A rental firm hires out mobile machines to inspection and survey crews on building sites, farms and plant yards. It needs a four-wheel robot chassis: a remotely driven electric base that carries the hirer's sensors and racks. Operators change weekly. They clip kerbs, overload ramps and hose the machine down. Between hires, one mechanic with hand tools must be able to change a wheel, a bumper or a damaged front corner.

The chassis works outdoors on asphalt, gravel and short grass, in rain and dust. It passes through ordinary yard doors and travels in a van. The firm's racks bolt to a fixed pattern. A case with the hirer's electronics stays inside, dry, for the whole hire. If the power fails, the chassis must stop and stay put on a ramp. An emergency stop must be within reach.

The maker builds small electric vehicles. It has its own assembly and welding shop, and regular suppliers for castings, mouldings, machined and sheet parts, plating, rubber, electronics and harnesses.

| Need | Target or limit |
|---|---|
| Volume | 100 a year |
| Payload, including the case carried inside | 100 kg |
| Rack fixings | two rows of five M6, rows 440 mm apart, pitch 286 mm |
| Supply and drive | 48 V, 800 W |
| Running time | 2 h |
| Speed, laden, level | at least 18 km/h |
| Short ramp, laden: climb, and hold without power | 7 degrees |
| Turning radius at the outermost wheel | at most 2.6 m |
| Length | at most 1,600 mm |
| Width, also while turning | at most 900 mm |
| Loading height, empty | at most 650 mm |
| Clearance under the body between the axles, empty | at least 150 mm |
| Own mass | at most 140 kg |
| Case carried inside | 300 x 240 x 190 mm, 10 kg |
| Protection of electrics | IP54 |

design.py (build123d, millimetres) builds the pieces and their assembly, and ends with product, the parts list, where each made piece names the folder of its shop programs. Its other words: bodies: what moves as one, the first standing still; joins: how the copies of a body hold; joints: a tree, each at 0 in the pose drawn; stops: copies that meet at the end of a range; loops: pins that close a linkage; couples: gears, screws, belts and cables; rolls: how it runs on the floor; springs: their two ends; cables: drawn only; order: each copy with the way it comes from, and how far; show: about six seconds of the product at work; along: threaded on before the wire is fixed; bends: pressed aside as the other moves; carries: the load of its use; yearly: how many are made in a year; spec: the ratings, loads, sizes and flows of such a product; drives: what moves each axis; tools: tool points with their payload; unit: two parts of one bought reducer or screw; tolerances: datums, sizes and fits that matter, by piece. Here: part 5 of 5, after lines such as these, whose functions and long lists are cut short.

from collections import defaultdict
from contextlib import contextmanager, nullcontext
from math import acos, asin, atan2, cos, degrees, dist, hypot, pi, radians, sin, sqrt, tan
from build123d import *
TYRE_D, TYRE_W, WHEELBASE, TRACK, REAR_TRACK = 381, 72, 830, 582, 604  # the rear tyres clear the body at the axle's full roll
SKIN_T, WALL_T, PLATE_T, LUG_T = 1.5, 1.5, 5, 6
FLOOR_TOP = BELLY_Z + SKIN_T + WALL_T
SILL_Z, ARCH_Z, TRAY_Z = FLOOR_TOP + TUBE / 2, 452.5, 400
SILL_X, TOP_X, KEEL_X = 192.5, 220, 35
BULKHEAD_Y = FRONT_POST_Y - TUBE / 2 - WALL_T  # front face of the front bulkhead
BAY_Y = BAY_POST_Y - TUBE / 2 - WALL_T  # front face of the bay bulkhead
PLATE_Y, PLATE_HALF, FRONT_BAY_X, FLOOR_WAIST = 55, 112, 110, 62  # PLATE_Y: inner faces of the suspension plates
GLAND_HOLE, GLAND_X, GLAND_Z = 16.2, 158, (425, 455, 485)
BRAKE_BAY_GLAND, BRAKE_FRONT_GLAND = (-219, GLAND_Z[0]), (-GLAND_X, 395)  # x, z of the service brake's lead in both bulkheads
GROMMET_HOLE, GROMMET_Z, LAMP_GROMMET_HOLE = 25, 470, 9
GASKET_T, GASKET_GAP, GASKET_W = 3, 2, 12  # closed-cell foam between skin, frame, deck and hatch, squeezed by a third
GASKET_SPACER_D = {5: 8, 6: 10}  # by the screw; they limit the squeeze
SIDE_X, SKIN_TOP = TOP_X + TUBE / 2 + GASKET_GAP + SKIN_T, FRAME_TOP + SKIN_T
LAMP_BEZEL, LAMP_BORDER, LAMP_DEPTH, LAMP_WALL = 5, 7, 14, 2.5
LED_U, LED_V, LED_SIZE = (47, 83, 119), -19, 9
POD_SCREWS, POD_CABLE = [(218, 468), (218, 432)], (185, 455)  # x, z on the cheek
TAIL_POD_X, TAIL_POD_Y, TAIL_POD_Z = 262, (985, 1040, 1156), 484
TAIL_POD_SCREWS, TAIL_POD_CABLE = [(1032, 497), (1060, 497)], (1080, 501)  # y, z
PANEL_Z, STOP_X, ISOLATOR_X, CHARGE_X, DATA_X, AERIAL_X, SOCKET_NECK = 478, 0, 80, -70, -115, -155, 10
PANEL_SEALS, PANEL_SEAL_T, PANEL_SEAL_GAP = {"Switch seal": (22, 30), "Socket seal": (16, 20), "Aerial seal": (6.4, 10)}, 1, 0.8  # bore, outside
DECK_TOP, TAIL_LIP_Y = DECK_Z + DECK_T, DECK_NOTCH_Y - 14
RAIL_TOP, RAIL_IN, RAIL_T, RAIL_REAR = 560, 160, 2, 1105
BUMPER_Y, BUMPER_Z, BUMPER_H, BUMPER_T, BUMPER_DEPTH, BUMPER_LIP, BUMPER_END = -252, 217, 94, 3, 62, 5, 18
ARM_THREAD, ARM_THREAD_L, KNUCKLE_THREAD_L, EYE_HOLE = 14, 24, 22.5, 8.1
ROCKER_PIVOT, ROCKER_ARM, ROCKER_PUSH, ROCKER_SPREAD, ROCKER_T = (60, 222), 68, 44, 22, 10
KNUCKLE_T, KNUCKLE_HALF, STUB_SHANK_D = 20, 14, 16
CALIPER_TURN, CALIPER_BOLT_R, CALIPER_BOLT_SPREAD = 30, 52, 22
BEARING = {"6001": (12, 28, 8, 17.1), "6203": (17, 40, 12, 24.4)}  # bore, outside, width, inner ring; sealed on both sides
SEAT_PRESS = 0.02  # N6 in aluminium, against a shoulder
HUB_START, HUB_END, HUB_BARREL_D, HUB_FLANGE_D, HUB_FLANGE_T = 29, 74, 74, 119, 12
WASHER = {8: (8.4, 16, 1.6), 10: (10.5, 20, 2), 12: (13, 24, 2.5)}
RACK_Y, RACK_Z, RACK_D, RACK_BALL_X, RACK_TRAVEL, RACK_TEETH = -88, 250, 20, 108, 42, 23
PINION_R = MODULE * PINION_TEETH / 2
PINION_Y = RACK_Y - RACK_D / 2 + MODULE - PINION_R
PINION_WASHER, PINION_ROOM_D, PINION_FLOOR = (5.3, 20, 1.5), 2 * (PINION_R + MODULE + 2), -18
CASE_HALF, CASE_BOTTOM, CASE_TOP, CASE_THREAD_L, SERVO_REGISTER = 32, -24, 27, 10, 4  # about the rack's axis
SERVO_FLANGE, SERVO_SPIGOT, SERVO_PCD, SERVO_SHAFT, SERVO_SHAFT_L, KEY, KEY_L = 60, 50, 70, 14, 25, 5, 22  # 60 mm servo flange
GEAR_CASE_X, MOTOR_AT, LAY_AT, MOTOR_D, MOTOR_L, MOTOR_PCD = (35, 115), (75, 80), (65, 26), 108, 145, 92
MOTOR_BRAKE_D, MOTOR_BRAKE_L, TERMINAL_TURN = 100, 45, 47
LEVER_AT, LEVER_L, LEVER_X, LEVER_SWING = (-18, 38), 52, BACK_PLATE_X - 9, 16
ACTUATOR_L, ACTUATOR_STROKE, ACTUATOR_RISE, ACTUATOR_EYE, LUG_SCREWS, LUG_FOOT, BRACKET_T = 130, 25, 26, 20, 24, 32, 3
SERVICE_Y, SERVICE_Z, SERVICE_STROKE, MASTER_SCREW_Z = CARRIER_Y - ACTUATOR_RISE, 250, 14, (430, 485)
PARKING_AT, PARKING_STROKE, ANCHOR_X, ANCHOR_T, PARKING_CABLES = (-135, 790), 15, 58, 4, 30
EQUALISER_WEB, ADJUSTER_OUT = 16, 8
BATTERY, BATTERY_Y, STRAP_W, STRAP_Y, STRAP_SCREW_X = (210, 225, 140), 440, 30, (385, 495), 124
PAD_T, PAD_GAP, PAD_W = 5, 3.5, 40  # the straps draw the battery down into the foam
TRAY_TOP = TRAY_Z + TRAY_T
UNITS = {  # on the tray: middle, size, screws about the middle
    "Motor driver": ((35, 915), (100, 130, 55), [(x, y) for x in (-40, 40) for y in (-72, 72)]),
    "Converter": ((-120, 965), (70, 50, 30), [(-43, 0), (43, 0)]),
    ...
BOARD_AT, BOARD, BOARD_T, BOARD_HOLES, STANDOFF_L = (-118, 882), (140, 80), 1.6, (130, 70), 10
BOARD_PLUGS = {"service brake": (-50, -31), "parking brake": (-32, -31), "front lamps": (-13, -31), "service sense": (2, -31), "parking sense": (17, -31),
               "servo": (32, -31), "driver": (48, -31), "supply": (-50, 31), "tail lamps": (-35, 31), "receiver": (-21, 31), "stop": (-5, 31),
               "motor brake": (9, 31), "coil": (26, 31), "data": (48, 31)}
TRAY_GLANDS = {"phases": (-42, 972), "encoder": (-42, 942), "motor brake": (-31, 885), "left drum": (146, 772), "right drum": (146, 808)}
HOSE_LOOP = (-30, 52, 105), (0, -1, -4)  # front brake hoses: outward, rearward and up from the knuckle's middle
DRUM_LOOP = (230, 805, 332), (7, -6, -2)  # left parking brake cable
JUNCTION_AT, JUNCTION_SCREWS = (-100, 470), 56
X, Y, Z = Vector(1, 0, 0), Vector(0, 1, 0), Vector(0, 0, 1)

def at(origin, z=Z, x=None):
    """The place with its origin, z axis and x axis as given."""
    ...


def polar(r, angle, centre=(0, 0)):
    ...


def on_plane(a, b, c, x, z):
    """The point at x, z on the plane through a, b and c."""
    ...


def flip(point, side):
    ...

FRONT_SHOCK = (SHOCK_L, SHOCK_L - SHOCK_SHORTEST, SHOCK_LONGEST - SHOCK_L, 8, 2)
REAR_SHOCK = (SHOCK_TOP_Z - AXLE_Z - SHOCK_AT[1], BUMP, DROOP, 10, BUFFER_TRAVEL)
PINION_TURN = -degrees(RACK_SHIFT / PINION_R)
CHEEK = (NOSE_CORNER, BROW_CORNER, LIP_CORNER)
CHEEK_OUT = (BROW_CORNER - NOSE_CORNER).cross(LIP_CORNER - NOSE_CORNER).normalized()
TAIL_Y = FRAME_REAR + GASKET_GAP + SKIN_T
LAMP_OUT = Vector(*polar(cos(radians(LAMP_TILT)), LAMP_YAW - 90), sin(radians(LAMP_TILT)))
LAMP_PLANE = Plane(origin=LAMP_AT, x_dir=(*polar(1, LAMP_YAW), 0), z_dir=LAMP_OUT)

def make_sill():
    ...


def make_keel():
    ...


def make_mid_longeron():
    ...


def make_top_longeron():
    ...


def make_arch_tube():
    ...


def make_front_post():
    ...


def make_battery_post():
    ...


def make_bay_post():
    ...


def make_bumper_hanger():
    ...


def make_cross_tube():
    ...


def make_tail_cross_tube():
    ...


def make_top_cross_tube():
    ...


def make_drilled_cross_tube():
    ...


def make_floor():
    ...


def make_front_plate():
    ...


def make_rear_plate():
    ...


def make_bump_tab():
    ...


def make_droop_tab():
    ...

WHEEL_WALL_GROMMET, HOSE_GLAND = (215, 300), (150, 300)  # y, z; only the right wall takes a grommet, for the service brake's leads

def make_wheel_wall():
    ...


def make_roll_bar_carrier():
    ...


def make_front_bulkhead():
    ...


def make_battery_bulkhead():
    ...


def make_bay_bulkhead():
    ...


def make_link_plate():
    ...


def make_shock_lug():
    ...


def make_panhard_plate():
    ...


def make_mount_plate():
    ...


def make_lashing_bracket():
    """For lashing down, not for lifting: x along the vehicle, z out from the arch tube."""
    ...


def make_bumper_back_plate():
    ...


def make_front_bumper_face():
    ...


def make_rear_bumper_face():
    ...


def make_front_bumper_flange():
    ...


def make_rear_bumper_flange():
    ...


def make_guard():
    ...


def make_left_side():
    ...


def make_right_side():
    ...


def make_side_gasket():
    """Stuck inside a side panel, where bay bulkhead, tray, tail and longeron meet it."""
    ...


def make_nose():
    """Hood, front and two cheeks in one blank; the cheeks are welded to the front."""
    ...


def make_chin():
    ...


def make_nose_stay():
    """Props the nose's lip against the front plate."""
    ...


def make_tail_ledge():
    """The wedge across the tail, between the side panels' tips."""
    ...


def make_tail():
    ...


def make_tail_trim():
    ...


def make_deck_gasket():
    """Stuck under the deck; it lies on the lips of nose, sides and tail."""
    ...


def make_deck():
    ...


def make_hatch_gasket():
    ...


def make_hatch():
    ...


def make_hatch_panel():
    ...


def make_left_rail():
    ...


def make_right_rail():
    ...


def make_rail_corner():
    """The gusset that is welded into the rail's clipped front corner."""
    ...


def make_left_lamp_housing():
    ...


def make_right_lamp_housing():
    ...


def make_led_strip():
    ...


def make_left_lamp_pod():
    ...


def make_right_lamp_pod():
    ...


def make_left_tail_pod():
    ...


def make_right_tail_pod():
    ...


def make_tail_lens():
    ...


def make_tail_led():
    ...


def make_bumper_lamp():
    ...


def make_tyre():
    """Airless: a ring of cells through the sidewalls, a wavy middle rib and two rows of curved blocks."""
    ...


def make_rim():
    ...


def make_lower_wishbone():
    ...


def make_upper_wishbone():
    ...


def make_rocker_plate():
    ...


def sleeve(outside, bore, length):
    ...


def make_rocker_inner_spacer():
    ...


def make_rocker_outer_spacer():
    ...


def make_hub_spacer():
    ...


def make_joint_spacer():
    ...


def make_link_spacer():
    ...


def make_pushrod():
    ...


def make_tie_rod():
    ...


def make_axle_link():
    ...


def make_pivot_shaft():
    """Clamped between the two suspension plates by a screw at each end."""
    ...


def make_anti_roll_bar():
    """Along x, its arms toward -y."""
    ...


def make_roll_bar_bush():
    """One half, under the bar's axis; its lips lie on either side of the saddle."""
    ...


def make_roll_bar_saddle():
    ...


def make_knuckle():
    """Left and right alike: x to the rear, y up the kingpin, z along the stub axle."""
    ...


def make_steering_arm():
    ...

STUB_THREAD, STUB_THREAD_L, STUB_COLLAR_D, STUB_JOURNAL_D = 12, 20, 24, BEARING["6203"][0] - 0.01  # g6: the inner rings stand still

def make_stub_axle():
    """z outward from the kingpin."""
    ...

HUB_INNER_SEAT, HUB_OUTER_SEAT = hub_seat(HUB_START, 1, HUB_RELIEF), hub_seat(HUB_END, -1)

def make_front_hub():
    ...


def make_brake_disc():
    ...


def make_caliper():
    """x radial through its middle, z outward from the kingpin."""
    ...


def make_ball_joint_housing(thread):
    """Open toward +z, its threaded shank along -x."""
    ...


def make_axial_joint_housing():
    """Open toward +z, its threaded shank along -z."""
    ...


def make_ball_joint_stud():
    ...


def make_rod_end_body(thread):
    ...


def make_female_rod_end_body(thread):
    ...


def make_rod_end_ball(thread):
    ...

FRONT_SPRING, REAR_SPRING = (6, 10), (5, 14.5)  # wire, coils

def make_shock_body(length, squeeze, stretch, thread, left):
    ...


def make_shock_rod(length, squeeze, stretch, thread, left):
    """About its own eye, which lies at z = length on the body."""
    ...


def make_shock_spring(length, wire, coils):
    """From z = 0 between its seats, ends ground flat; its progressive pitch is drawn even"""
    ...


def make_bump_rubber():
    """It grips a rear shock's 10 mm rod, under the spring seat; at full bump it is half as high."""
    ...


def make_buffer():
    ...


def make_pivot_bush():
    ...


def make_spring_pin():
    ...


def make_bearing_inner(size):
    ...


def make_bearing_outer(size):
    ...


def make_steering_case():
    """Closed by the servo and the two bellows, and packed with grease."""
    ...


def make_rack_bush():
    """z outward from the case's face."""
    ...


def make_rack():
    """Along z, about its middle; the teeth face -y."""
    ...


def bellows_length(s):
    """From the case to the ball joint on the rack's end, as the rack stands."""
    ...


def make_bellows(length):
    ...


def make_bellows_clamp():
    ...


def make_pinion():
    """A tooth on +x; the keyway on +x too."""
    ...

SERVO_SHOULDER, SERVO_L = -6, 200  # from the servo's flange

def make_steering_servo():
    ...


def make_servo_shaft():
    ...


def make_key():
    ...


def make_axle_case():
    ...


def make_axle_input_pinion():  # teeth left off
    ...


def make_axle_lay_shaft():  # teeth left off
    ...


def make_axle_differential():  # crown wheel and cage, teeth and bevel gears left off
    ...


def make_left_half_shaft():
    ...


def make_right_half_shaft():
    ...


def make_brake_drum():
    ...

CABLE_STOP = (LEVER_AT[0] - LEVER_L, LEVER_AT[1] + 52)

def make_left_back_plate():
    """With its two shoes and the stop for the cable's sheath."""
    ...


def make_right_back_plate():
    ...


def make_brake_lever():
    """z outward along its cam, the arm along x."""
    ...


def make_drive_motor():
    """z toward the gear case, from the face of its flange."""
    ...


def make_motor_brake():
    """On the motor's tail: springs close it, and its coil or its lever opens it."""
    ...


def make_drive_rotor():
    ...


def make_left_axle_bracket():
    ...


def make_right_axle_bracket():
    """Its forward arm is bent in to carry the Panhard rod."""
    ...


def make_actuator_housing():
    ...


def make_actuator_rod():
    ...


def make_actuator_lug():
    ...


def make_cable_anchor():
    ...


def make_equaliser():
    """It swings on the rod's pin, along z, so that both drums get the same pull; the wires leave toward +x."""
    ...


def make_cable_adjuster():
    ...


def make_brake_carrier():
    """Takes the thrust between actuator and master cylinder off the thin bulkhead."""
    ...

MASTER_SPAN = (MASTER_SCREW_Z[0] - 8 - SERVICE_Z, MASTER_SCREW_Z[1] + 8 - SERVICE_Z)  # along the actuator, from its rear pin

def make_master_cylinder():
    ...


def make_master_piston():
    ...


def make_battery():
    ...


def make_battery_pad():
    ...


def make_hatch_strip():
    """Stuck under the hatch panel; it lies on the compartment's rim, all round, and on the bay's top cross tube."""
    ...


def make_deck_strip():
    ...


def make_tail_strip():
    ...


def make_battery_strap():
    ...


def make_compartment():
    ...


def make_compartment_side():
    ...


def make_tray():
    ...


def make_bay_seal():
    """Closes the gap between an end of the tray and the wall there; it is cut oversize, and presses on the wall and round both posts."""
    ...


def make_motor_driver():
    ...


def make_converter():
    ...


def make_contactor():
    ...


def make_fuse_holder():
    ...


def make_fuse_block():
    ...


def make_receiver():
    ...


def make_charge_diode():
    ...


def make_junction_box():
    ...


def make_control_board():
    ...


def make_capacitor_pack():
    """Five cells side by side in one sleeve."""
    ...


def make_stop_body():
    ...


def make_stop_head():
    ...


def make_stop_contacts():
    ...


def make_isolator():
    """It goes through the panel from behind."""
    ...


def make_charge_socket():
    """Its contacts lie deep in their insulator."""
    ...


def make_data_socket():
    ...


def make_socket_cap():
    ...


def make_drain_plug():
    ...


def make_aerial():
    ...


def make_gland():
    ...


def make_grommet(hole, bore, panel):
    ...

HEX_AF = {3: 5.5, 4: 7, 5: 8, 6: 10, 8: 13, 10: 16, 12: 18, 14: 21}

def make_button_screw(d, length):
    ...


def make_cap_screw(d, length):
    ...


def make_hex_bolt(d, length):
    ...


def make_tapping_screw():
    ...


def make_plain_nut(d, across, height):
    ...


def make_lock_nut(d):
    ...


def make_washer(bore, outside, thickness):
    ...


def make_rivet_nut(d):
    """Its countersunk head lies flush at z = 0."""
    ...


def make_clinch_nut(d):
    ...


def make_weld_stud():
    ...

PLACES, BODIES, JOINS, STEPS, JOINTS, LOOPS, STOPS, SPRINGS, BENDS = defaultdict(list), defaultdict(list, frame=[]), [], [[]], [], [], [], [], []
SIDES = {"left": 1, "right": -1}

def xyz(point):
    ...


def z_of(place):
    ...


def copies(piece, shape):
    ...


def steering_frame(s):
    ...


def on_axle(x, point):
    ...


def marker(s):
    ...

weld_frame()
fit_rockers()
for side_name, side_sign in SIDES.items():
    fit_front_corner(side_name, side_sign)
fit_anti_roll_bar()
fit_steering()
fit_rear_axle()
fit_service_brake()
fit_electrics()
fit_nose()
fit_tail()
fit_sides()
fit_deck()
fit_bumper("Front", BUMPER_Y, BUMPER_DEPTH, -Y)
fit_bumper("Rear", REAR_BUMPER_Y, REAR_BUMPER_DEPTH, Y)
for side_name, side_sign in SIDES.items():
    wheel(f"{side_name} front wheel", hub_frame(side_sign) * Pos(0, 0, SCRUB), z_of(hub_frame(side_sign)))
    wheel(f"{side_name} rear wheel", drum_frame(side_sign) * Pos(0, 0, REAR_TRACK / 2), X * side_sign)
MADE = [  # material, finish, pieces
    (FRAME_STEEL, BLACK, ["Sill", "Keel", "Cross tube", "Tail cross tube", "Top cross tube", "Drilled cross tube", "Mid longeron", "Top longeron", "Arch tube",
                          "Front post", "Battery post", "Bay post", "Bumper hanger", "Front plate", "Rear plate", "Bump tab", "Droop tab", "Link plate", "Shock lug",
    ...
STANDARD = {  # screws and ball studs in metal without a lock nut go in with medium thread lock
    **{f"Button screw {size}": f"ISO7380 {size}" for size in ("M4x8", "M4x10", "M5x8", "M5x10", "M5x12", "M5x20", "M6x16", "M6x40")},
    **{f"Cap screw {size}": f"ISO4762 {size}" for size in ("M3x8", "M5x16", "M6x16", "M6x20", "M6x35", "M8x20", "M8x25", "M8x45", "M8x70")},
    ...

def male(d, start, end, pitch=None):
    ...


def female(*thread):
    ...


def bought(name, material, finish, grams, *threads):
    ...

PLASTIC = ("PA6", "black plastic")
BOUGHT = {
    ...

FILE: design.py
    "Socket cap": bought("sealing cap M16 x 1 for a panel socket, IP67", *PLASTIC, 2, female(16, -5.5, 0, 1)),
    "Socket nut": bought("panel nut M16 x 1", "brass", "chrome", 3, female(16, 0, 3, 1)),
    "Aerial": bought("stub aerial 2.4 GHz with bulkhead thread 1/4-36", "TPE", "black rubber", 7, male(6.35, 0, -10, 0.71)),
    "Aerial nut": bought("panel nut 1/4-36", "brass", "brass", 0.5, female(6.35, 0, 2, 0.71)),
    **{name: bought(f"flat rubber sealing washer {bore} x {outside} x {PANEL_SEAL_T}, EPDM", "rubber EPDM", "black rubber", round(outside / 75, 1))
       for name, (bore, outside) in PANEL_SEALS.items()},
    "Gland": bought("cable gland M16 x 1.5, nylon, for 5 to 10 mm, IP68", *PLASTIC, 6, male(16, 0, -9, 1.5)),
    "Drain plug": bought("breather and drain plug M16 x 1.5, nylon, IP66", *PLASTIC, 5, male(16, 0, -9, 1.5)),
    "Gland nut": bought("gland lock nut M16 x 1.5, nylon", *PLASTIC, 1.5, female(16, 0, 5, 1.5)),
    "Plate grommet": bought("rubber grommet 19 x 25 for 5 mm plate", "rubber EPDM", "black rubber", 4),
    "Wall grommet": bought("rubber grommet 19 x 25 for 1.5 mm sheet", "rubber EPDM", "black rubber", 3),
    "Lamp grommet": bought("rubber grommet 5 x 9 for 1.5 mm sheet", "rubber EPDM", "black rubber", 0.4),
    "LED strip": bought("LED module 12 V 3 W, three emitters, potted", "aluminium", "#e8c820 plastic", 9),
    "Tail LED": bought("LED module 12 V 0.7 W, red, potted", "PC", "red plastic", 4),
    "Bumper lamp": bought("LED marker lamp 12 V 3 W, amber, IP67", "PC", "chrome", 55),
}


# ================================================================ harness, hoses and brake cables
def via(point, way=None, body="frame"):
    return {"body": body, "point": Vector(point), "way": way and Vector(way)}


def cable(d, finish, *route):
    """Between its ends a cable runs smoothly through each point, unless a way is given there."""
    route = [stop if isinstance(stop, dict) else via(stop) for stop in route]
    ways = [stop["way"] or (route[k + 1]["point"] - stop["point"]).normalized() + (stop["point"] - route[k - 1]["point"]).normalized() for k, stop in enumerate(route)]
    return {"d": d, "finish": f"{finish} rubber", "through": [[stop["body"], xyz(stop["point"]), xyz(way.normalized())] for stop, way in zip(route, ways)]}


def plug(name):
    return via((BOARD_AT[0] + BOARD_PLUGS[name][0], BOARD_AT[1] + BOARD_PLUGS[name][1], TRAY_Z + STANDOFF_L + BOARD_T), Z)


def stud(name, k, way):
    (x, y), size, _ = UNITS[name]
    return via((x, y + k * size[1] / 3, TRAY_TOP + size[2] + 10), way)


def terminal(name, side, along, way, rise=18):
    """On a unit's left or right face."""
    (x, y), size, _ = UNITS[name]
    return via((x + side * size[0] / 2, y + along, TRAY_TOP + rise), way)


def on_block(x, y, way):
    """On top of the fuse block."""
    (middle_x, middle_y), size, _ = UNITS["Fuse block"]
    return via((middle_x + x, middle_y + y, TRAY_TOP + size[2]), way)


def bay_gland(x, row, way):
    return [via((x, BAY_Y + y, GLAND_Z[row]), way) for y in (-12, 26)[::int(way.Y)]]


def front_gland(x, z):
    return [via((x, BULKHEAD_Y + y, z), -Y) for y in (12, -26)]


def forward(x, row):
    """From the electrics bay along the compartment into the front bay."""
    return [*bay_gland(x, row, -Y), *front_gland(x, GLAND_Z[row])]


def tray_gland(name):
    return [via((*TRAY_GLANDS[name], TRAY_TOP + z), -Z) for z in (24, -12)]


def on_panel(x, depth, way, rise=0):
    return via((x, TAIL_Y - depth, PANEL_Z + rise), way)


def front_grommet(x, rise=0):
    return [via((x, y, GROMMET_Z + rise), -Y) for y in (-PLATE_Y + 6, -PLATE_Y - PLATE_T - 4)]


def wall_grommet(s, way, rise, aside=0):
    return [via(Vector(s * FRONT_BAY_X, *WHEEL_WALL_GROMMET) + way * step + (0, aside, rise), way) for step in (-6, 6)]


def junction(x, z, way):
    return via((JUNCTION_AT[0] + x, -PLATE_Y - PLATE_T - 20, JUNCTION_AT[1] + z), way)


def servo_plug(s):
    return via((s * (SERVO_FLANGE / 2 + 14), PINION_Y, RACK_Z + CASE_TOP + SERVO_L - 26), -X * s)


def on_motor(along, r):
    """On the terminal box or the brake's gland, so far from the motor's flange."""
    return via(on_axle(GEAR_CASE_X[0] - along, polar(r + 10, TERMINAL_TURN, MOTOR_AT)), (0, *polar(-1, TERMINAL_TURN)), "rear axle")


def pressure_sensor(s):
    return via((s * 8, SERVICE_Y, SERVICE_Z + MASTER_SPAN[1] + 18), X)


def headlamp(s):
    hole, out = flip(on_plane(*CHEEK, *POD_CABLE), s), flip(CHEEK_OUT, s)
    strip = LAMP_PLANE.from_local_coords((LED_U[1], LED_V, -LAMP_DEPTH - LAMP_WALL - 1.6))
    return [via(hole - out * 6, out), via(hole + out * 4, out), via(flip(strip, s), flip(LAMP_OUT, s))]


def bumper_lamp(s):
    return [(s * 110, -160, 290), (s * 135, -178, 235), (s * 200, -215, BUMPER_Z), via(marker(s).position, z_of(marker(s)))]


def tail_lamp(s):
    y, z = TAIL_POD_CABLE
    return [via((s * (TOP_X - 20), y, z), X * s), via((s * (SIDE_X + 4), y, z), X * s), via((s * (TAIL_POD_X - 10), y, z + 1.8), X * s)]


def brake_hose(side, s):
    """The wheel wall's gland grips it; from there to the caliper it is one free loop, 230 long, for both locks, bump and droop."""
    inlet = steering_frame(s) * at((0, 0, 0), X * s, Y) * Rot(0, 0, s * CALIPER_TURN) * Pos(76, 0, KNUCKLE_T / 2 - 6)
    crest = steering_frame(s) * at(*(flip(v, s) for v in HOSE_LOOP))
    return cable(6, "black", via((s * 20, SERVICE_Y, SERVICE_Z + MASTER_SPAN[1] - 28), X * s), (s * 65, 240, 410), (s * 60, 170, 330),
                 *(via((s * (FRONT_BAY_X + x), *HOSE_GLAND), X * s) for x in (-12, 23)),
                 *(via(place.position, z_of(place), f"{side} knuckle") for place in (crest, inlet)))


def brake_cable(side, s, *under_tray):
    """Wire and sheath as one, simplified; the sheath bears on its adjuster."""
    y, z, (gland_x, gland_y) = PARKING_AT[1] - s * PARKING_CABLES / 2, TRAY_TOP + ACTUATOR_RISE, TRAY_GLANDS[f"{side} drum"]
    nipple = Vector(PARKING_AT[0] + ACTUATOR_L + ACTUATOR_STROKE + EQUALISER_WEB - BRACKET_T, y, z)
    return cable(5, "black", via(nipple, X, "parking brake"), via((ANCHOR_X + ANCHOR_T + ADJUSTER_OUT + 12, y, z), X),
                 via((gland_x - 20, gland_y, z + 20), X), *tray_gland(f"{side} drum"), *under_tray, via(on_axle(s * (LEVER_X + 2), CABLE_STOP) + Z * 6, -Z, "rear axle"),
                 via(on_axle(s * (LEVER_X + 2), (CABLE_STOP[0], LEVER_AT[1] + 6)), -Z, f"{side} brake lever"))


ISOLATOR_DEPTH, SOCKET_DEPTH = (SKIN_T + PANEL_SEAL_GAP + length for length in (44, 7.5))
BATTERY_PLUG = Vector(BATTERY[0] / 2 + 12, BATTERY_Y, FLOOR_TOP + PAD_GAP + BATTERY[2] - 15)
PARKING_GLAND = Vector(PARKING_AT[0] + 11, PARKING_AT[1], TRAY_TOP + ACTUATOR_RISE + 38)
CABLES = [
    # 48 V
    cable(6, "red", via(BATTERY_PLUG + Y * 9, X), (164, 475, 320), (GLAND_X, 590, 415), *bay_gland(GLAND_X, 0, Y), (175, 760, 432), (175, 825, 455), (156, 850, 468), stud("Fuse holder", -1, -Z)),
    cable(6, "black", via(BATTERY_PLUG - Y * 9, X), (164, 450, 330), (GLAND_X, 570, 445), *bay_gland(GLAND_X, 1, Y), (172, 770, 472), (125, 860, 455), terminal("Motor driver", 1, -20, -X)),
    cable(6, "red", stud("Fuse holder", 1, Z), (175, 925, 470), (178, 1000, 465), (120, 1030, PANEL_Z), on_panel(ISOLATOR_X + 12, ISOLATOR_DEPTH, Y)),
    cable(6, "red", on_panel(ISOLATOR_X - 12, ISOLATOR_DEPTH, -Y), (82, 1020, 490), (125, 992, 496), stud("Contactor", 1, -Z)),
    cable(6, "red", stud("Contactor", -1, Z), (122, 935, 487), (108, 922, 455), terminal("Motor driver", 1, 0, -X, 30)),
    cable(3, "red", on_panel(ISOLATOR_X + 12, ISOLATOR_DEPTH, -Y), (88, 1046, 455), (66, 1040, 428), terminal("Fuse block", 1, 13, -X, 22)),

    cable(3, "red", on_panel(ISOLATOR_X - 12, ISOLATOR_DEPTH, -Y), (54, 1044, 470), (31, 1034, 450), on_block(18, 5, -Z)),
    cable(3, "red", stud("Contactor", -1, Z), (122, 962, 482), (98, 1000, 448), (66, 1014, 427), terminal("Fuse block", 1, -13, -X, 22)),
    cable(4, "black", terminal("Motor driver", 1, -20, X), (101, 912, 416), (97, 990, 414), (70, 1026, 414), terminal("Fuse block", 1, 0, -X, 11)),
    cable(5, "black", terminal("Fuse block", -1, -13, -X), (-55, 1006, 420), (-66, 985, 418), terminal("Converter", 1, 12, -X, 15)),
    cable(6, "black", terminal("Fuse block", -1, 13, -X), terminal("Charge diode", 1, -5, -X, 10)),
    cable(6, "black", terminal("Charge diode", -1, 5, -X, 10), (-94, 1056, 432), (-80, 1068, 468), on_panel(CHARGE_X, SOCKET_DEPTH, Y)),
    cable(7, "black", on_block(-10, -7, Z), (10, 995, 478), (65, 900, 495), (130, 780, 487), *forward(GLAND_X, 2), *front_grommet(GLAND_X), (120, PINION_Y, 462), servo_plug(1)),
    cable(9, "orange", terminal("Motor driver", -1, 5, -X, 48), *tray_gland("phases"), (-32, 982, 356), (-24, 1018, 342), (-48, 1042, 346), (-74, 1012, 358), on_motor(MOTOR_L - 34, MOTOR_D / 2)),
    cable(6, "grey", terminal("Motor driver", -1, -10, -X, 34), (-40, 922, 447), *tray_gland("encoder"), (-26, 956, 362), (-2, 988, 332), (-20, 1016, 322), (-48, 992, 344), on_motor(MOTOR_L - 56, MOTOR_D / 2)),
    # 12 V and signals
    cable(6, "black", plug("supply"), (-170, 925, 445), (-180, 952, 432), terminal("Converter", -1, 5, X)),
    cable(5, "black", plug("motor brake"), (-95, 908, 452), (-50, 890, 458), *tray_gland("motor brake"), (-52, 892, 376), (-100, 930, 372), (-140, 985, 356), (-136, 990, 340),
          on_motor(MOTOR_L + MOTOR_BRAKE_L - 25, MOTOR_BRAKE_D / 2)),
    cable(6, "black", plug("service brake"), (-172, 830, 445), (-205, 760, 432), *bay_gland(BRAKE_BAY_GLAND[0], 0, -Y), (-172, 440, 412), *front_gland(*BRAKE_FRONT_GLAND),
          (-158, 234, 372), (-145, 222, 325), *wall_grommet(-1, X, 3, 4), (-60, 205, 270), (-20, 215, 228), via((0, SERVICE_Y - 38, SERVICE_Z + 11), Z)),
    cable(5, "grey", plug("service sense"), (-125, 838, 448), (-160, 770, 442), *forward(-GLAND_X, 0), (-160, 226, 392), (-148, 212, 332), *wall_grommet(-1, X, 4, -4),
          (-76, 230, 335), (-55, 255, 480), pressure_sensor(-1)),
    cable(4, "grey", pressure_sensor(1), (45, 255, 480), (42, 215, 330), (24, 215, 240), via((0, SERVICE_Y - 38, SERVICE_Z + 11), Z)),  # on to the actuator's potentiometer
    cable(6, "black", plug("parking brake"), (-152, 830, 458), (-150, 800, 467), via(PARKING_GLAND, X)),
    cable(4, "grey", plug("parking sense"), (-112, 836, 476), (-150, 806, 480), via(PARKING_GLAND, X)),
    cable(6, "black", plug("front lamps"), (-130, 840, 455), (-175, 810, 462), (-168, 740, 455), *forward(-GLAND_X, 1), *front_grommet(-GLAND_X, -4), (-135, -102, 466), junction(-14, -4, Y)),
    cable(6, "violet", plug("servo"), (-110, 842, 480), (-160, 790, 490), *forward(-GLAND_X, 2), *front_grommet(-GLAND_X, 4), (-130, -120, 470), servo_plug(-1)),
    cable(5, "violet", plug("driver"), (-52, 858, 438), terminal("Motor driver", -1, -50, X, 30)),
    cable(5, "violet", plug("data"), (-74, 935, 448), (DATA_X, 1040, PANEL_Z), on_panel(DATA_X, SOCKET_DEPTH, Y)),
    cable(4, "black", plug("stop"), (-108, 940, 455), (-25, 1025, 482), on_panel(STOP_X, SKIN_T + 45, Y, 8)),
    cable(4, "black", plug("coil"), (-70, 925, 470), (60, 955, 478), (100, 965, 450), terminal("Contactor", -1, 0, X, 25)),
    cable(4, "grey", plug("receiver"), (-130, 935, 445), (-104, 1010, 440), (-94, 1038, 420), terminal("Receiver", 1, 0, -X, 9)),
    cable(2, "black", terminal("Receiver", -1, 0, -X, 9), (-166, 1058, 432), (-158, 1080, 470), on_panel(AERIAL_X, 10 - PANEL_SEAL_GAP, Y)),
    cable(4, "black", plug("tail lamps"), (-155, 935, 455), (-165, 1040, 495), *tail_lamp(-1)),
    cable(4, "black", plug("tail lamps"), (-135, 935, 470), (-40, 1035, 502), (120, 1062, 504), *tail_lamp(1)),
    cable(4, "black", junction(-6, 12, -Y), (-125, -112, 492), *headlamp(-1)),
    cable(4, "black", junction(12, 12, -Y), (-70, -150, 490), (60, -165, 480), *headlamp(1)),
    cable(4, "black", junction(-4, -14, -Y), (-100, -125, 420), *bumper_lamp(-1)),
    cable(4, "black", junction(12, -14, -Y), (-70, -150, 420), (50, -160, 360), *bumper_lamp(1)),
    # brakes
    *[brake_hose(side, s) for side, s in SIDES.items()],
    brake_cable("left", 1, via(*DRUM_LOOP, "rear axle")),  # one free loop, 190 long, from the tray's gland to the back plate, for the axle's heave and roll
    brake_cable("right", -1, (100, 795, 355), (-170, 770, 352)),
]

if __name__ == "__main__":
    assembly = Compound(children=[
        *copies("Sill", make_sill()),  # Sill
        *copies("Keel", make_keel()),  # Keel
        *copies("Cross tube", make_cross_tube()),  # Cross tube
        *copies("Tail cross tube", make_tail_cross_tube()),  # Tail cross tube
        *copies("Top cross tube", make_top_cross_tube()),  # Top cross tube
        *copies("Drilled cross tube", make_drilled_cross_tube()),  # Drilled cross tube
        *copies("Mid longeron", make_mid_longeron()),  # Mid longeron
        *copies("Top longeron", make_top_longeron()),  # Top longeron
        *copies("Arch tube", make_arch_tube()),  # Arch tube
        *copies("Front post", make_front_post()),  # Front post
        *copies("Battery post", make_battery_post()),  # Battery post
        *copies("Bay post", make_bay_post()),  # Bay post
        *copies("Bumper hanger", make_bumper_hanger()),  # Bumper hanger
        *copies("Front plate", make_front_plate()),  # Front plate
        *copies("Rear plate", make_rear_plate()),  # Rear plate
        *copies("Bump tab", make_bump_tab()),  # Bump tab
        *copies("Droop tab", make_droop_tab()),  # Droop tab
        *copies("Link plate", make_link_plate()),  # Link plate
        *copies("Shock lug", make_shock_lug()),  # Shock lug
        *copies("Panhard plate", make_panhard_plate()),  # Panhard plate
        *copies("Roll bar carrier", make_roll_bar_carrier()),  # Roll bar carrier
        *copies("Mount plate", make_mount_plate()),  # Mount plate
        *copies("Bumper back plate", make_bumper_back_plate()),  # Bumper back plate
        *copies("Left axle bracket", make_left_axle_bracket()),  # Left axle bracket
        *copies("Right axle bracket", make_right_axle_bracket()),  # Right axle bracket
        *copies("Floor", make_floor()),  # Floor
        *copies("Wheel wall", make_wheel_wall()),  # Wheel wall
        *copies("Front bulkhead", make_front_bulkhead()),  # Front bulkhead
        *copies("Battery bulkhead", make_battery_bulkhead()),  # Battery bulkhead
        *copies("Bay bulkhead", make_bay_bulkhead()),  # Bay bulkhead
        *copies("Front bumper face", make_front_bumper_face()),  # Front bumper face
        *copies("Rear bumper face", make_rear_bumper_face()),  # Rear bumper face
        *copies("Front bumper flange", make_front_bumper_flange()),  # Front bumper flange
        *copies("Rear bumper flange", make_rear_bumper_flange()),  # Rear bumper flange
        *copies("Left side", make_left_side()),  # Left side
        *copies("Right side", make_right_side()),  # Right side
        *copies("Nose", make_nose()),  # Nose
        *copies("Tail", make_tail()),  # Tail
        *copies("Tail ledge", make_tail_ledge()),  # Tail ledge
        *copies("Chin", make_chin()),  # Chin
        *copies("Deck", make_deck()),  # Deck
        *copies("Hatch", make_hatch()),  # Hatch
        *copies("Left rail", make_left_rail()),  # Left rail
        *copies("Right rail", make_right_rail()),  # Right rail
        *copies("Rail corner", make_rail_corner()),  # Rail corner
        *copies("Hatch panel", make_hatch_panel()),  # Hatch panel
        *copies("Tray", make_tray()),  # Tray
        *copies("Compartment", make_compartment()),  # Compartment
        *copies("Compartment side", make_compartment_side()),  # Compartment side
        *copies("Nose stay", make_nose_stay()),  # Nose stay
        *copies("Brake carrier", make_brake_carrier()),  # Brake carrier
        *copies("Battery strap", make_battery_strap()),  # Battery strap
        *copies("Guard", make_guard()),  # Guard
        *copies("Tail trim", make_tail_trim()),  # Tail trim
        *copies("Lower wishbone", make_lower_wishbone()),  # Lower wishbone
        *copies("Upper wishbone", make_upper_wishbone()),  # Upper wishbone
        *copies("Rocker plate", make_rocker_plate()),  # Rocker plate
        *copies("Steering case", make_steering_case()),  # Steering case
        *copies("Front hub", make_front_hub()),  # Front hub
        *copies("Lashing bracket", make_lashing_bracket()),  # Lashing bracket
        *copies("Actuator lug", make_actuator_lug()),  # Actuator lug
        *copies("Cable anchor", make_cable_anchor()),  # Cable anchor
        *copies("Equaliser", make_equaliser()),  # Equaliser
        *copies("Steering arm", make_steering_arm()),  # Steering arm
        *copies("Stub axle", make_stub_axle()),  # Stub axle
        *copies("Rack", make_rack()),  # Rack
        *copies("Pinion", make_pinion()),  # Pinion
        *copies("Knuckle", make_knuckle()),  # Knuckle
        *copies("Pivot shaft", make_pivot_shaft()),  # Pivot shaft
        *copies("Anti-roll bar", make_anti_roll_bar()),  # Anti-roll bar
        *copies("Rack bush", make_rack_bush()),  # Rack bush
        *copies("Pushrod", make_pushrod()),  # Pushrod
        *copies("Axle link", make_axle_link()),  # Axle link
        *copies("Tie rod", make_tie_rod()),  # Tie rod
        *copies("Rocker inner spacer", make_rocker_inner_spacer()),  # Rocker inner spacer
        *copies("Rocker outer spacer", make_rocker_outer_spacer()),  # Rocker outer spacer
        *copies("Hub spacer", make_hub_spacer()),  # Hub spacer
        *copies("Joint spacer", make_joint_spacer()),  # Joint spacer
        *copies("Link spacer", make_link_spacer()),  # Link spacer
        *copies("Brake disc", make_brake_disc()),  # Brake disc
        *copies("Bay seal", make_bay_seal()),  # Bay seal
        *copies("Deck gasket", make_deck_gasket()),  # Deck gasket
        *copies("Hatch gasket", make_hatch_gasket()),  # Hatch gasket
        *copies("Side gasket", make_side_gasket()),  # Side gasket
        *copies("Hatch strip", make_hatch_strip()),  # Hatch strip
        *copies("Deck strip", make_deck_strip()),  # Deck strip
        *copies("Tail strip", make_tail_strip()),  # Tail strip
        *copies("Battery pad", make_battery_pad()),  # Battery pad
        *copies("Left lamp pod", make_left_lamp_pod()),  # Left lamp pod
        *copies("Right lamp pod", make_right_lamp_pod()),  # Right lamp pod
        *copies("Left tail pod", make_left_tail_pod()),  # Left tail pod
        *copies("Right tail pod", make_right_tail_pod()),  # Right tail pod
        *copies("Left lamp housing", make_left_lamp_housing()),  # Left lamp housing
        *copies("Right lamp housing", make_right_lamp_housing()),  # Right lamp housing
        *copies("Tail lens", make_tail_lens()),  # Tail lens
        *copies("Control board", make_control_board()),  # Control board
        *copies("Rim", make_rim()),  # Rim
        *copies("Tyre", make_tyre()),  # Tyre
        *copies("Axle case", make_axle_case()),  # Axle case
        *copies("Axle differential", make_axle_differential()),  # Axle differential
        *copies("Axle lay shaft", make_axle_lay_shaft()),  # Axle lay shaft
        *copies("Axle input pinion", make_axle_input_pinion()),  # Axle input pinion
        *copies("Left half shaft", make_left_half_shaft()),  # Left half shaft
        *copies("Right half shaft", make_right_half_shaft()),  # Right half shaft
        *copies("Brake drum", make_brake_drum()),  # Brake drum
        *copies("Left back plate", make_left_back_plate()),  # Left back plate
        *copies("Right back plate", make_right_back_plate()),  # Right back plate
        *copies("Brake lever", make_brake_lever()),  # Brake lever
        *copies("Drive motor", make_drive_motor()),  # Drive motor
        *copies("Drive rotor", make_drive_rotor()),  # Drive rotor
        *copies("Motor brake", make_motor_brake()),  # Motor brake
        *copies("Steering servo", make_steering_servo()),  # Steering servo
        *copies("Servo shaft", make_servo_shaft()),  # Servo shaft
        *copies("Actuator housing", make_actuator_housing()),  # Actuator housing
        *copies("Actuator rod", make_actuator_rod()),  # Actuator rod
        *copies("Master cylinder", make_master_cylinder()),  # Master cylinder
        *copies("Master piston", make_master_piston()),  # Master piston
        *copies("Caliper", make_caliper()),  # Caliper
        *copies("Front shock cylinder", make_shock_body(*FRONT_SHOCK)),  # Front shock cylinder
        *copies("Front shock rod", make_shock_rod(*FRONT_SHOCK)),  # Front shock rod
        *copies("Front shock spring", make_shock_spring(FRONT_SHOCK[0], *FRONT_SPRING)),  # Front shock spring
        *copies("Front shock ball", make_rod_end_ball(FRONT_SHOCK[3])),  # Front shock ball
        *copies("Rear shock cylinder", make_shock_body(*REAR_SHOCK)),  # Rear shock cylinder
        *copies("Rear shock rod", make_shock_rod(*REAR_SHOCK)),  # Rear shock rod
        *copies("Rear shock spring", make_shock_spring(REAR_SHOCK[0], *REAR_SPRING)),  # Rear shock spring
        *copies("Rear shock ball", make_rod_end_ball(REAR_SHOCK[3])),  # Rear shock ball
        *copies("Rear shock bump rubber", make_bump_rubber()),  # Rear shock bump rubber
        *copies("Axial joint housing", make_axial_joint_housing()),  # Axial joint housing
        *copies("Axial joint stud", make_ball_joint_stud()),  # Axial joint stud
        *copies("Left bellows", make_bellows(bellows_length(1))),  # Left bellows
        *copies("Right bellows", make_bellows(bellows_length(-1))),  # Right bellows
        *copies("Bellows clamp", make_bellows_clamp()),  # Bellows clamp
        *copies("Tie rod joint housing", make_ball_joint_housing(10)),  # Tie rod joint housing
        *copies("Wishbone joint housing", make_ball_joint_housing(ARM_THREAD)),  # Wishbone joint housing
        *copies("Tie rod joint stud", make_ball_joint_stud()),  # Tie rod joint stud
        *copies("Wishbone joint stud", make_ball_joint_stud()),  # Wishbone joint stud
        *copies("Rod end M8", make_rod_end_body(8)),  # Rod end M8
        *copies("Rod end ball M8", make_rod_end_ball(8)),  # Rod end ball M8
        *copies("Female rod end M8", make_female_rod_end_body(8)),  # Female rod end M8
        *copies("Female rod end ball M8", make_rod_end_ball(8)),  # Female rod end ball M8
        *copies("Rod end M10", make_rod_end_body(10)),  # Rod end M10
        *copies("Rod end ball M10", make_rod_end_ball(10)),  # Rod end ball M10
        *copies("Pivot bush", make_pivot_bush()),  # Pivot bush
        *copies("Roll bar bush", make_roll_bar_bush()),  # Roll bar bush
        *copies("Roll bar saddle", make_roll_bar_saddle()),  # Roll bar saddle
        *copies("Spring pin", make_spring_pin()),  # Spring pin
        *copies("Cable adjuster", make_cable_adjuster()),  # Cable adjuster
        *copies("Buffer", make_buffer()),  # Buffer
        *copies("Key", make_key()),  # Key
        *copies("Pinion washer", make_washer(*PINION_WASHER)),  # Pinion washer
        *copies("Weld stud", make_weld_stud()),  # Weld stud
        *copies("Rail spacer", sleeve(12, 6.4, RAIL_TOP - RAIL_T - DECK_TOP)),  # Rail spacer
        *copies("Gasket spacer M5", sleeve(GASKET_SPACER_D[5], 5.3, GASKET_GAP)),  # Gasket spacer M5
        *copies("Gasket spacer M6", sleeve(GASKET_SPACER_D[6], 6.4, GASKET_GAP)),  # Gasket spacer M6
        *copies("Rivet nut M5", make_rivet_nut(5)),  # Rivet nut M5
        *copies("Rivet nut M6", make_rivet_nut(6)),  # Rivet nut M6
        *copies("Battery", make_battery()),  # Battery
        *copies("Motor driver", make_motor_driver()),  # Motor driver
        *copies("Converter", make_converter()),  # Converter
        *copies("Contactor", make_contactor()),  # Contactor
        *copies("Fuse holder", make_fuse_holder()),  # Fuse holder
        *copies("Fuse block", make_fuse_block()),  # Fuse block
        *copies("Charge diode", make_charge_diode()),  # Charge diode
        *copies("Capacitor pack", make_capacitor_pack()),  # Capacitor pack
        *copies("Receiver", make_receiver()),  # Receiver
        *copies("Junction box", make_junction_box()),  # Junction box
        *copies("Stop button body", make_stop_body()),  # Stop button body
        *copies("Stop button head", make_stop_head()),  # Stop button head
        *copies("Stop contacts", make_stop_contacts()),  # Stop contacts
        *copies("Isolator", make_isolator()),  # Isolator
        *copies("Isolator nut", make_plain_nut(22, 27, 5)),  # Isolator nut
        *copies("Charge socket", make_charge_socket()),  # Charge socket
        *copies("Data socket", make_data_socket()),  # Data socket
        *copies("Socket cap", make_socket_cap()),  # Socket cap
        *copies("Socket nut", make_plain_nut(16, 19, 3)),  # Socket nut
        *copies("Aerial", make_aerial()),  # Aerial
        *copies("Aerial nut", make_plain_nut(6.35, 8, 2)),  # Aerial nut
        *copies("Switch seal", make_washer(*PANEL_SEALS["Switch seal"], PANEL_SEAL_T)),  # Switch seal
        *copies("Socket seal", make_washer(*PANEL_SEALS["Socket seal"], PANEL_SEAL_T)),  # Socket seal
        *copies("Aerial seal", make_washer(*PANEL_SEALS["Aerial seal"], PANEL_SEAL_T)),  # Aerial seal
        *copies("Gland", make_gland()),  # Gland
        *copies("Drain plug", make_drain_plug()),  # Drain plug
        *copies("Gland nut", make_plain_nut(16, 22, 5)),  # Gland nut
        *copies("Plate grommet", make_grommet(GROMMET_HOLE, 19, PLATE_T)),  # Plate grommet
        *copies("Wall grommet", make_grommet(GROMMET_HOLE, 19, WALL_T)),  # Wall grommet
        *copies("Lamp grommet", make_grommet(LAMP_GROMMET_HOLE, 5, SKIN_T)),  # Lamp grommet
        *copies("LED strip", make_led_strip()),  # LED strip
        *copies("Tail LED", make_tail_led()),  # Tail LED
        *copies("Bumper lamp", make_bumper_lamp()),  # Bumper lamp
        *copies("Button screw M4x8", make_button_screw(4, 8)),  # Button screw M4x8
        *copies("Button screw M4x10", make_button_screw(4, 10)),  # Button screw M4x10
        *copies("Button screw M5x8", make_button_screw(5, 8)),  # Button screw M5x8
        *copies("Button screw M5x10", make_button_screw(5, 10)),  # Button screw M5x10
        *copies("Button screw M5x12", make_button_screw(5, 12)),  # Button screw M5x12
        *copies("Button screw M5x20", make_button_screw(5, 20)),  # Button screw M5x20
        *copies("Button screw M6x16", make_button_screw(6, 16)),  # Button screw M6x16
        *copies("Button screw M6x40", make_button_screw(6, 40)),  # Button screw M6x40
        *copies("Cap screw M3x8", make_cap_screw(3, 8)),  # Cap screw M3x8
        *copies("Cap screw M5x16", make_cap_screw(5, 16)),  # Cap screw M5x16
        *copies("Cap screw M6x16", make_cap_screw(6, 16)),  # Cap screw M6x16
        *copies("Cap screw M6x20", make_cap_screw(6, 20)),  # Cap screw M6x20
        *copies("Cap screw M6x35", make_cap_screw(6, 35)),  # Cap screw M6x35
        *copies("Cap screw M8x20", make_cap_screw(8, 20)),  # Cap screw M8x20
        *copies("Cap screw M8x25", make_cap_screw(8, 25)),  # Cap screw M8x25
        *copies("Cap screw M8x45", make_cap_screw(8, 45)),  # Cap screw M8x45
        *copies("Cap screw M8x70", make_cap_screw(8, 70)),  # Cap screw M8x70
        *copies("Hex bolt M8x16", make_hex_bolt(8, 16)),  # Hex bolt M8x16
        *copies("Hex bolt M8x30", make_hex_bolt(8, 30)),  # Hex bolt M8x30
        *copies("Hex bolt M10x25", make_hex_bolt(10, 25)),  # Hex bolt M10x25
        *copies("Hex bolt M10x45", make_hex_bolt(10, 45)),  # Hex bolt M10x45
        *copies("Hex bolt M10x50", make_hex_bolt(10, 50)),  # Hex bolt M10x50
        *copies("Lock nut M5", make_lock_nut(5)),  # Lock nut M5
        *copies("Lock nut M6", make_lock_nut(6)),  # Lock nut M6
        *copies("Lock nut M8", make_lock_nut(8)),  # Lock nut M8
        *copies("Lock nut M10", make_lock_nut(10)),  # Lock nut M10
        *copies("Lock nut M12", make_lock_nut(12)),  # Lock nut M12
        *copies("Jam nut M8", make_plain_nut(8, HEX_AF[8], 4)),  # Jam nut M8
        *copies("Jam nut M10", make_plain_nut(10, HEX_AF[10], 5)),  # Jam nut M10
        *copies("Jam nut M14", make_plain_nut(14, HEX_AF[14], 7)),  # Jam nut M14
        *copies("Washer M8", make_washer(*WASHER[8])),  # Washer M8
        *copies("Washer M10", make_washer(*WASHER[10])),  # Washer M10
        *copies("Washer M12", make_washer(*WASHER[12])),  # Washer M12
        *copies("Clinch nut M4", make_clinch_nut(4)),  # Clinch nut M4
        *copies("Clinch nut M5", make_clinch_nut(5)),  # Clinch nut M5
        *copies("Bearing 6001 inner ring", make_bearing_inner("6001")),  # Bearing 6001 inner ring
        *copies("Bearing 6001 outer ring", make_bearing_outer("6001")),  # Bearing 6001 outer ring
        *copies("Bearing 6203 inner ring", make_bearing_inner("6203")),  # Bearing 6203 inner ring
        *copies("Bearing 6203 outer ring", make_bearing_outer("6203")),  # Bearing 6203 outer ring
        *copies("Standoff", sleeve(4.2, 3, STANDOFF_L)),  # Standoff
        *copies("Tapping screw", make_tapping_screw()),  # Tapping screw
    ])

product = {
    "name": "Four-wheel Ackermann robot chassis",
    "yearly": 100,
    "pieces": {
        **{name: {"folder": name.lower().replace(" ", "_").replace("-", "_"), "material": material, "finish": finish} for material, finish, names in MADE for name in names},
        **{name: {"bought": standard} | ({"finish": "black zinc steel"} if standard.startswith(("ISO7380 M5", "ISO7380 M6")) else {}) for name, standard in STANDARD.items()},
        **BOUGHT,
    },
    "bodies": dict(BODIES),
    "joins": JOINS,
    "joints": JOINTS,
    "loops": LOOPS,
    "stops": STOPS,
    "springs": SPRINGS,
    "bends": BENDS,
    "couples": [
        {"follows": "rack", "drive": "steering", "ratio": -radians(PINION_R), "between": ["Rack-1", "Pinion-1"]},
        *[{"follows": f"{side} rear wheel", "drive": "differential", "ratio": 1, "between": [f"{side.title()} half shaft-1", "Axle differential-1"], "unit": True} for side in SIDES],
        *[{"follows": f"{side} brake lever", "drive": "parking brake", "ratio": LEVER_SWING / PARKING_STROKE, "cable": True} for side in SIDES],
        {"follows": "lay shaft", "drive": "differential", "ratio": -10 / 3, "between": ["Axle lay shaft-1", "Axle differential-1"], "unit": True},
        {"follows": "motor shaft", "drive": "lay shaft", "ratio": -3, "between": ["Axle input pinion-1", "Axle lay shaft-1"], "unit": True},
    ],
    "drives": [
        {"joint": "differential", "by": ["Drive motor-1", "Drive rotor-1"], "rated": 23, "peak": 68, "speed": 1670, "brake": True},
        {"joint": "steering", "by": ["Steering servo-1", "Servo shaft-1"], "rated": 14, "peak": 30, "speed": 360, "brake": True},
        {"joint": "service brake", "by": ["Actuator housing-1", "Actuator rod-1"], "rated": 700, "peak": 700, "speed": 15},
        {"joint": "parking brake", "by": ["Actuator housing-2", "Actuator rod-2"], "rated": 700, "peak": 700, "speed": 15},
    ],
    "tools": [{"on": "Deck-1", "at": [0, WHEELBASE / 2, RAIL_TOP], "payload_kg": 100}],  # midway between the rails, which carry it
    "carries": [{"on": ["Left rail-1", "Right rail-1"], "newtons": 1000}],
    "rolls": {"along": [0, -1, 0], "wheels": [["left front wheel", "Tyre-1"], ["left rear wheel", "Tyre-2"], ["right front wheel", "Tyre-3"], ["right rear wheel", "Tyre-4"]],
              "driven_by": "left rear wheel"},

    # 48 V: battery, 30 Ah, 60 A peak > 60 A fuse > isolator > contactor > motor driver (20 A rated, 6 mm2; set to 40 A from the battery and 60 A in
    #   the phases), which feeds the motor (3 x 4 mm2) and reads its Hall sensors, encoder and thermistor (grey cable). Each thinner branch has its
    #   7.5 A way in the fuse block, and two cores of 1.5 mm2 from there: charge socket (ahead of the isolator, behind a diode, so that its contacts
    #   are dead), converter (ahead of the contactor; 3 A) and steering servo (behind the contactor; 2.5 A, 6 A peak). All peaks together are 49 A.
    #   Their minus returns by the block's bar. The frame carries no current.
    # 12 V, 15 A: converter > control board > both brake actuators (3 A each, H-bridges), front lamps (1 A) and tail lamps (0.2 A) behind their own
    #   resettable fuses, the contactor's coil (0.4 A) and the motor brake's coil (2.1 A). Both coils' current runs through the stop button. So the
    #   button, or any loss of supply, cuts driver and servo, and springs close the brakes of motor and servo without the controller; its watchdog
    #   does the same if it hangs. When the 12 V fails, the capacitor pack on the board, charged at 2 A and behind a diode, feeds only the
    #   controller and the parking brake's H-bridge, and the drums are set.
    # 5 V and 3.3 V: regulators on the board > receiver, CAN transceiver, controller, the actuators' potentiometers and the pressure sensor (grey
    #   cables), by which it meters the service brake. CAN (violet) links board, driver, servo and data socket.
    # Plugs at the board, by series and ways: supply and actuators JST VH 2, lamps XH 2, CAN XH 3, service brake's sensors XH 4, contactor's coil
    #   PH 2, parking brake's potentiometer PH 3, receiver PH 4, stop button Molex Micro-Fit 2, motor brake Micro-Fit 3. The leads of supply and
    #   actuators are cut to length, and neither reaches the other edge of the board.
    "cables": CABLES,
    "order": STEPS[0],
    "show": [
        {"light": True, "seconds": 0.3},
        {"move": {"steering": -PINION_TURN}, "seconds": 1},
        {"move": {"differential": 360}, "seconds": 2.4},
        {"move": {"steering": -2 * PINION_TURN}, "seconds": 1},
        {"move": {"steering": 0, "service brake": SERVICE_STROKE, "parking brake": PARKING_STROKE}, "seconds": 1.4},
    ],
    "tolerances": {
        "Front hub": {"features": [{"at": [0, 0, z], "d": 2 * HUB_INNER_SEAT[1][0], "size": "JS6"} for z in (HUB_START + 6, HUB_END - 6)]},
        "Rocker plate": {"features": [{"at": [0, 0, ROCKER_T - 4], "d": BEARING["6001"][1] - SEAT_PRESS, "size": "JS6"}]},
        "Stub axle": {"features": [{"at": [STUB_JOURNAL_D / 2, 0, HUB_START + 6], "size": "JS6"}]},
    },
    "spec": {"size": [None, 1440, None], "grams": 115000, "volts": 48, "watts": 800, "ip": 54, "run_hours": 2, "use": "vehicle, outdoor"},
}
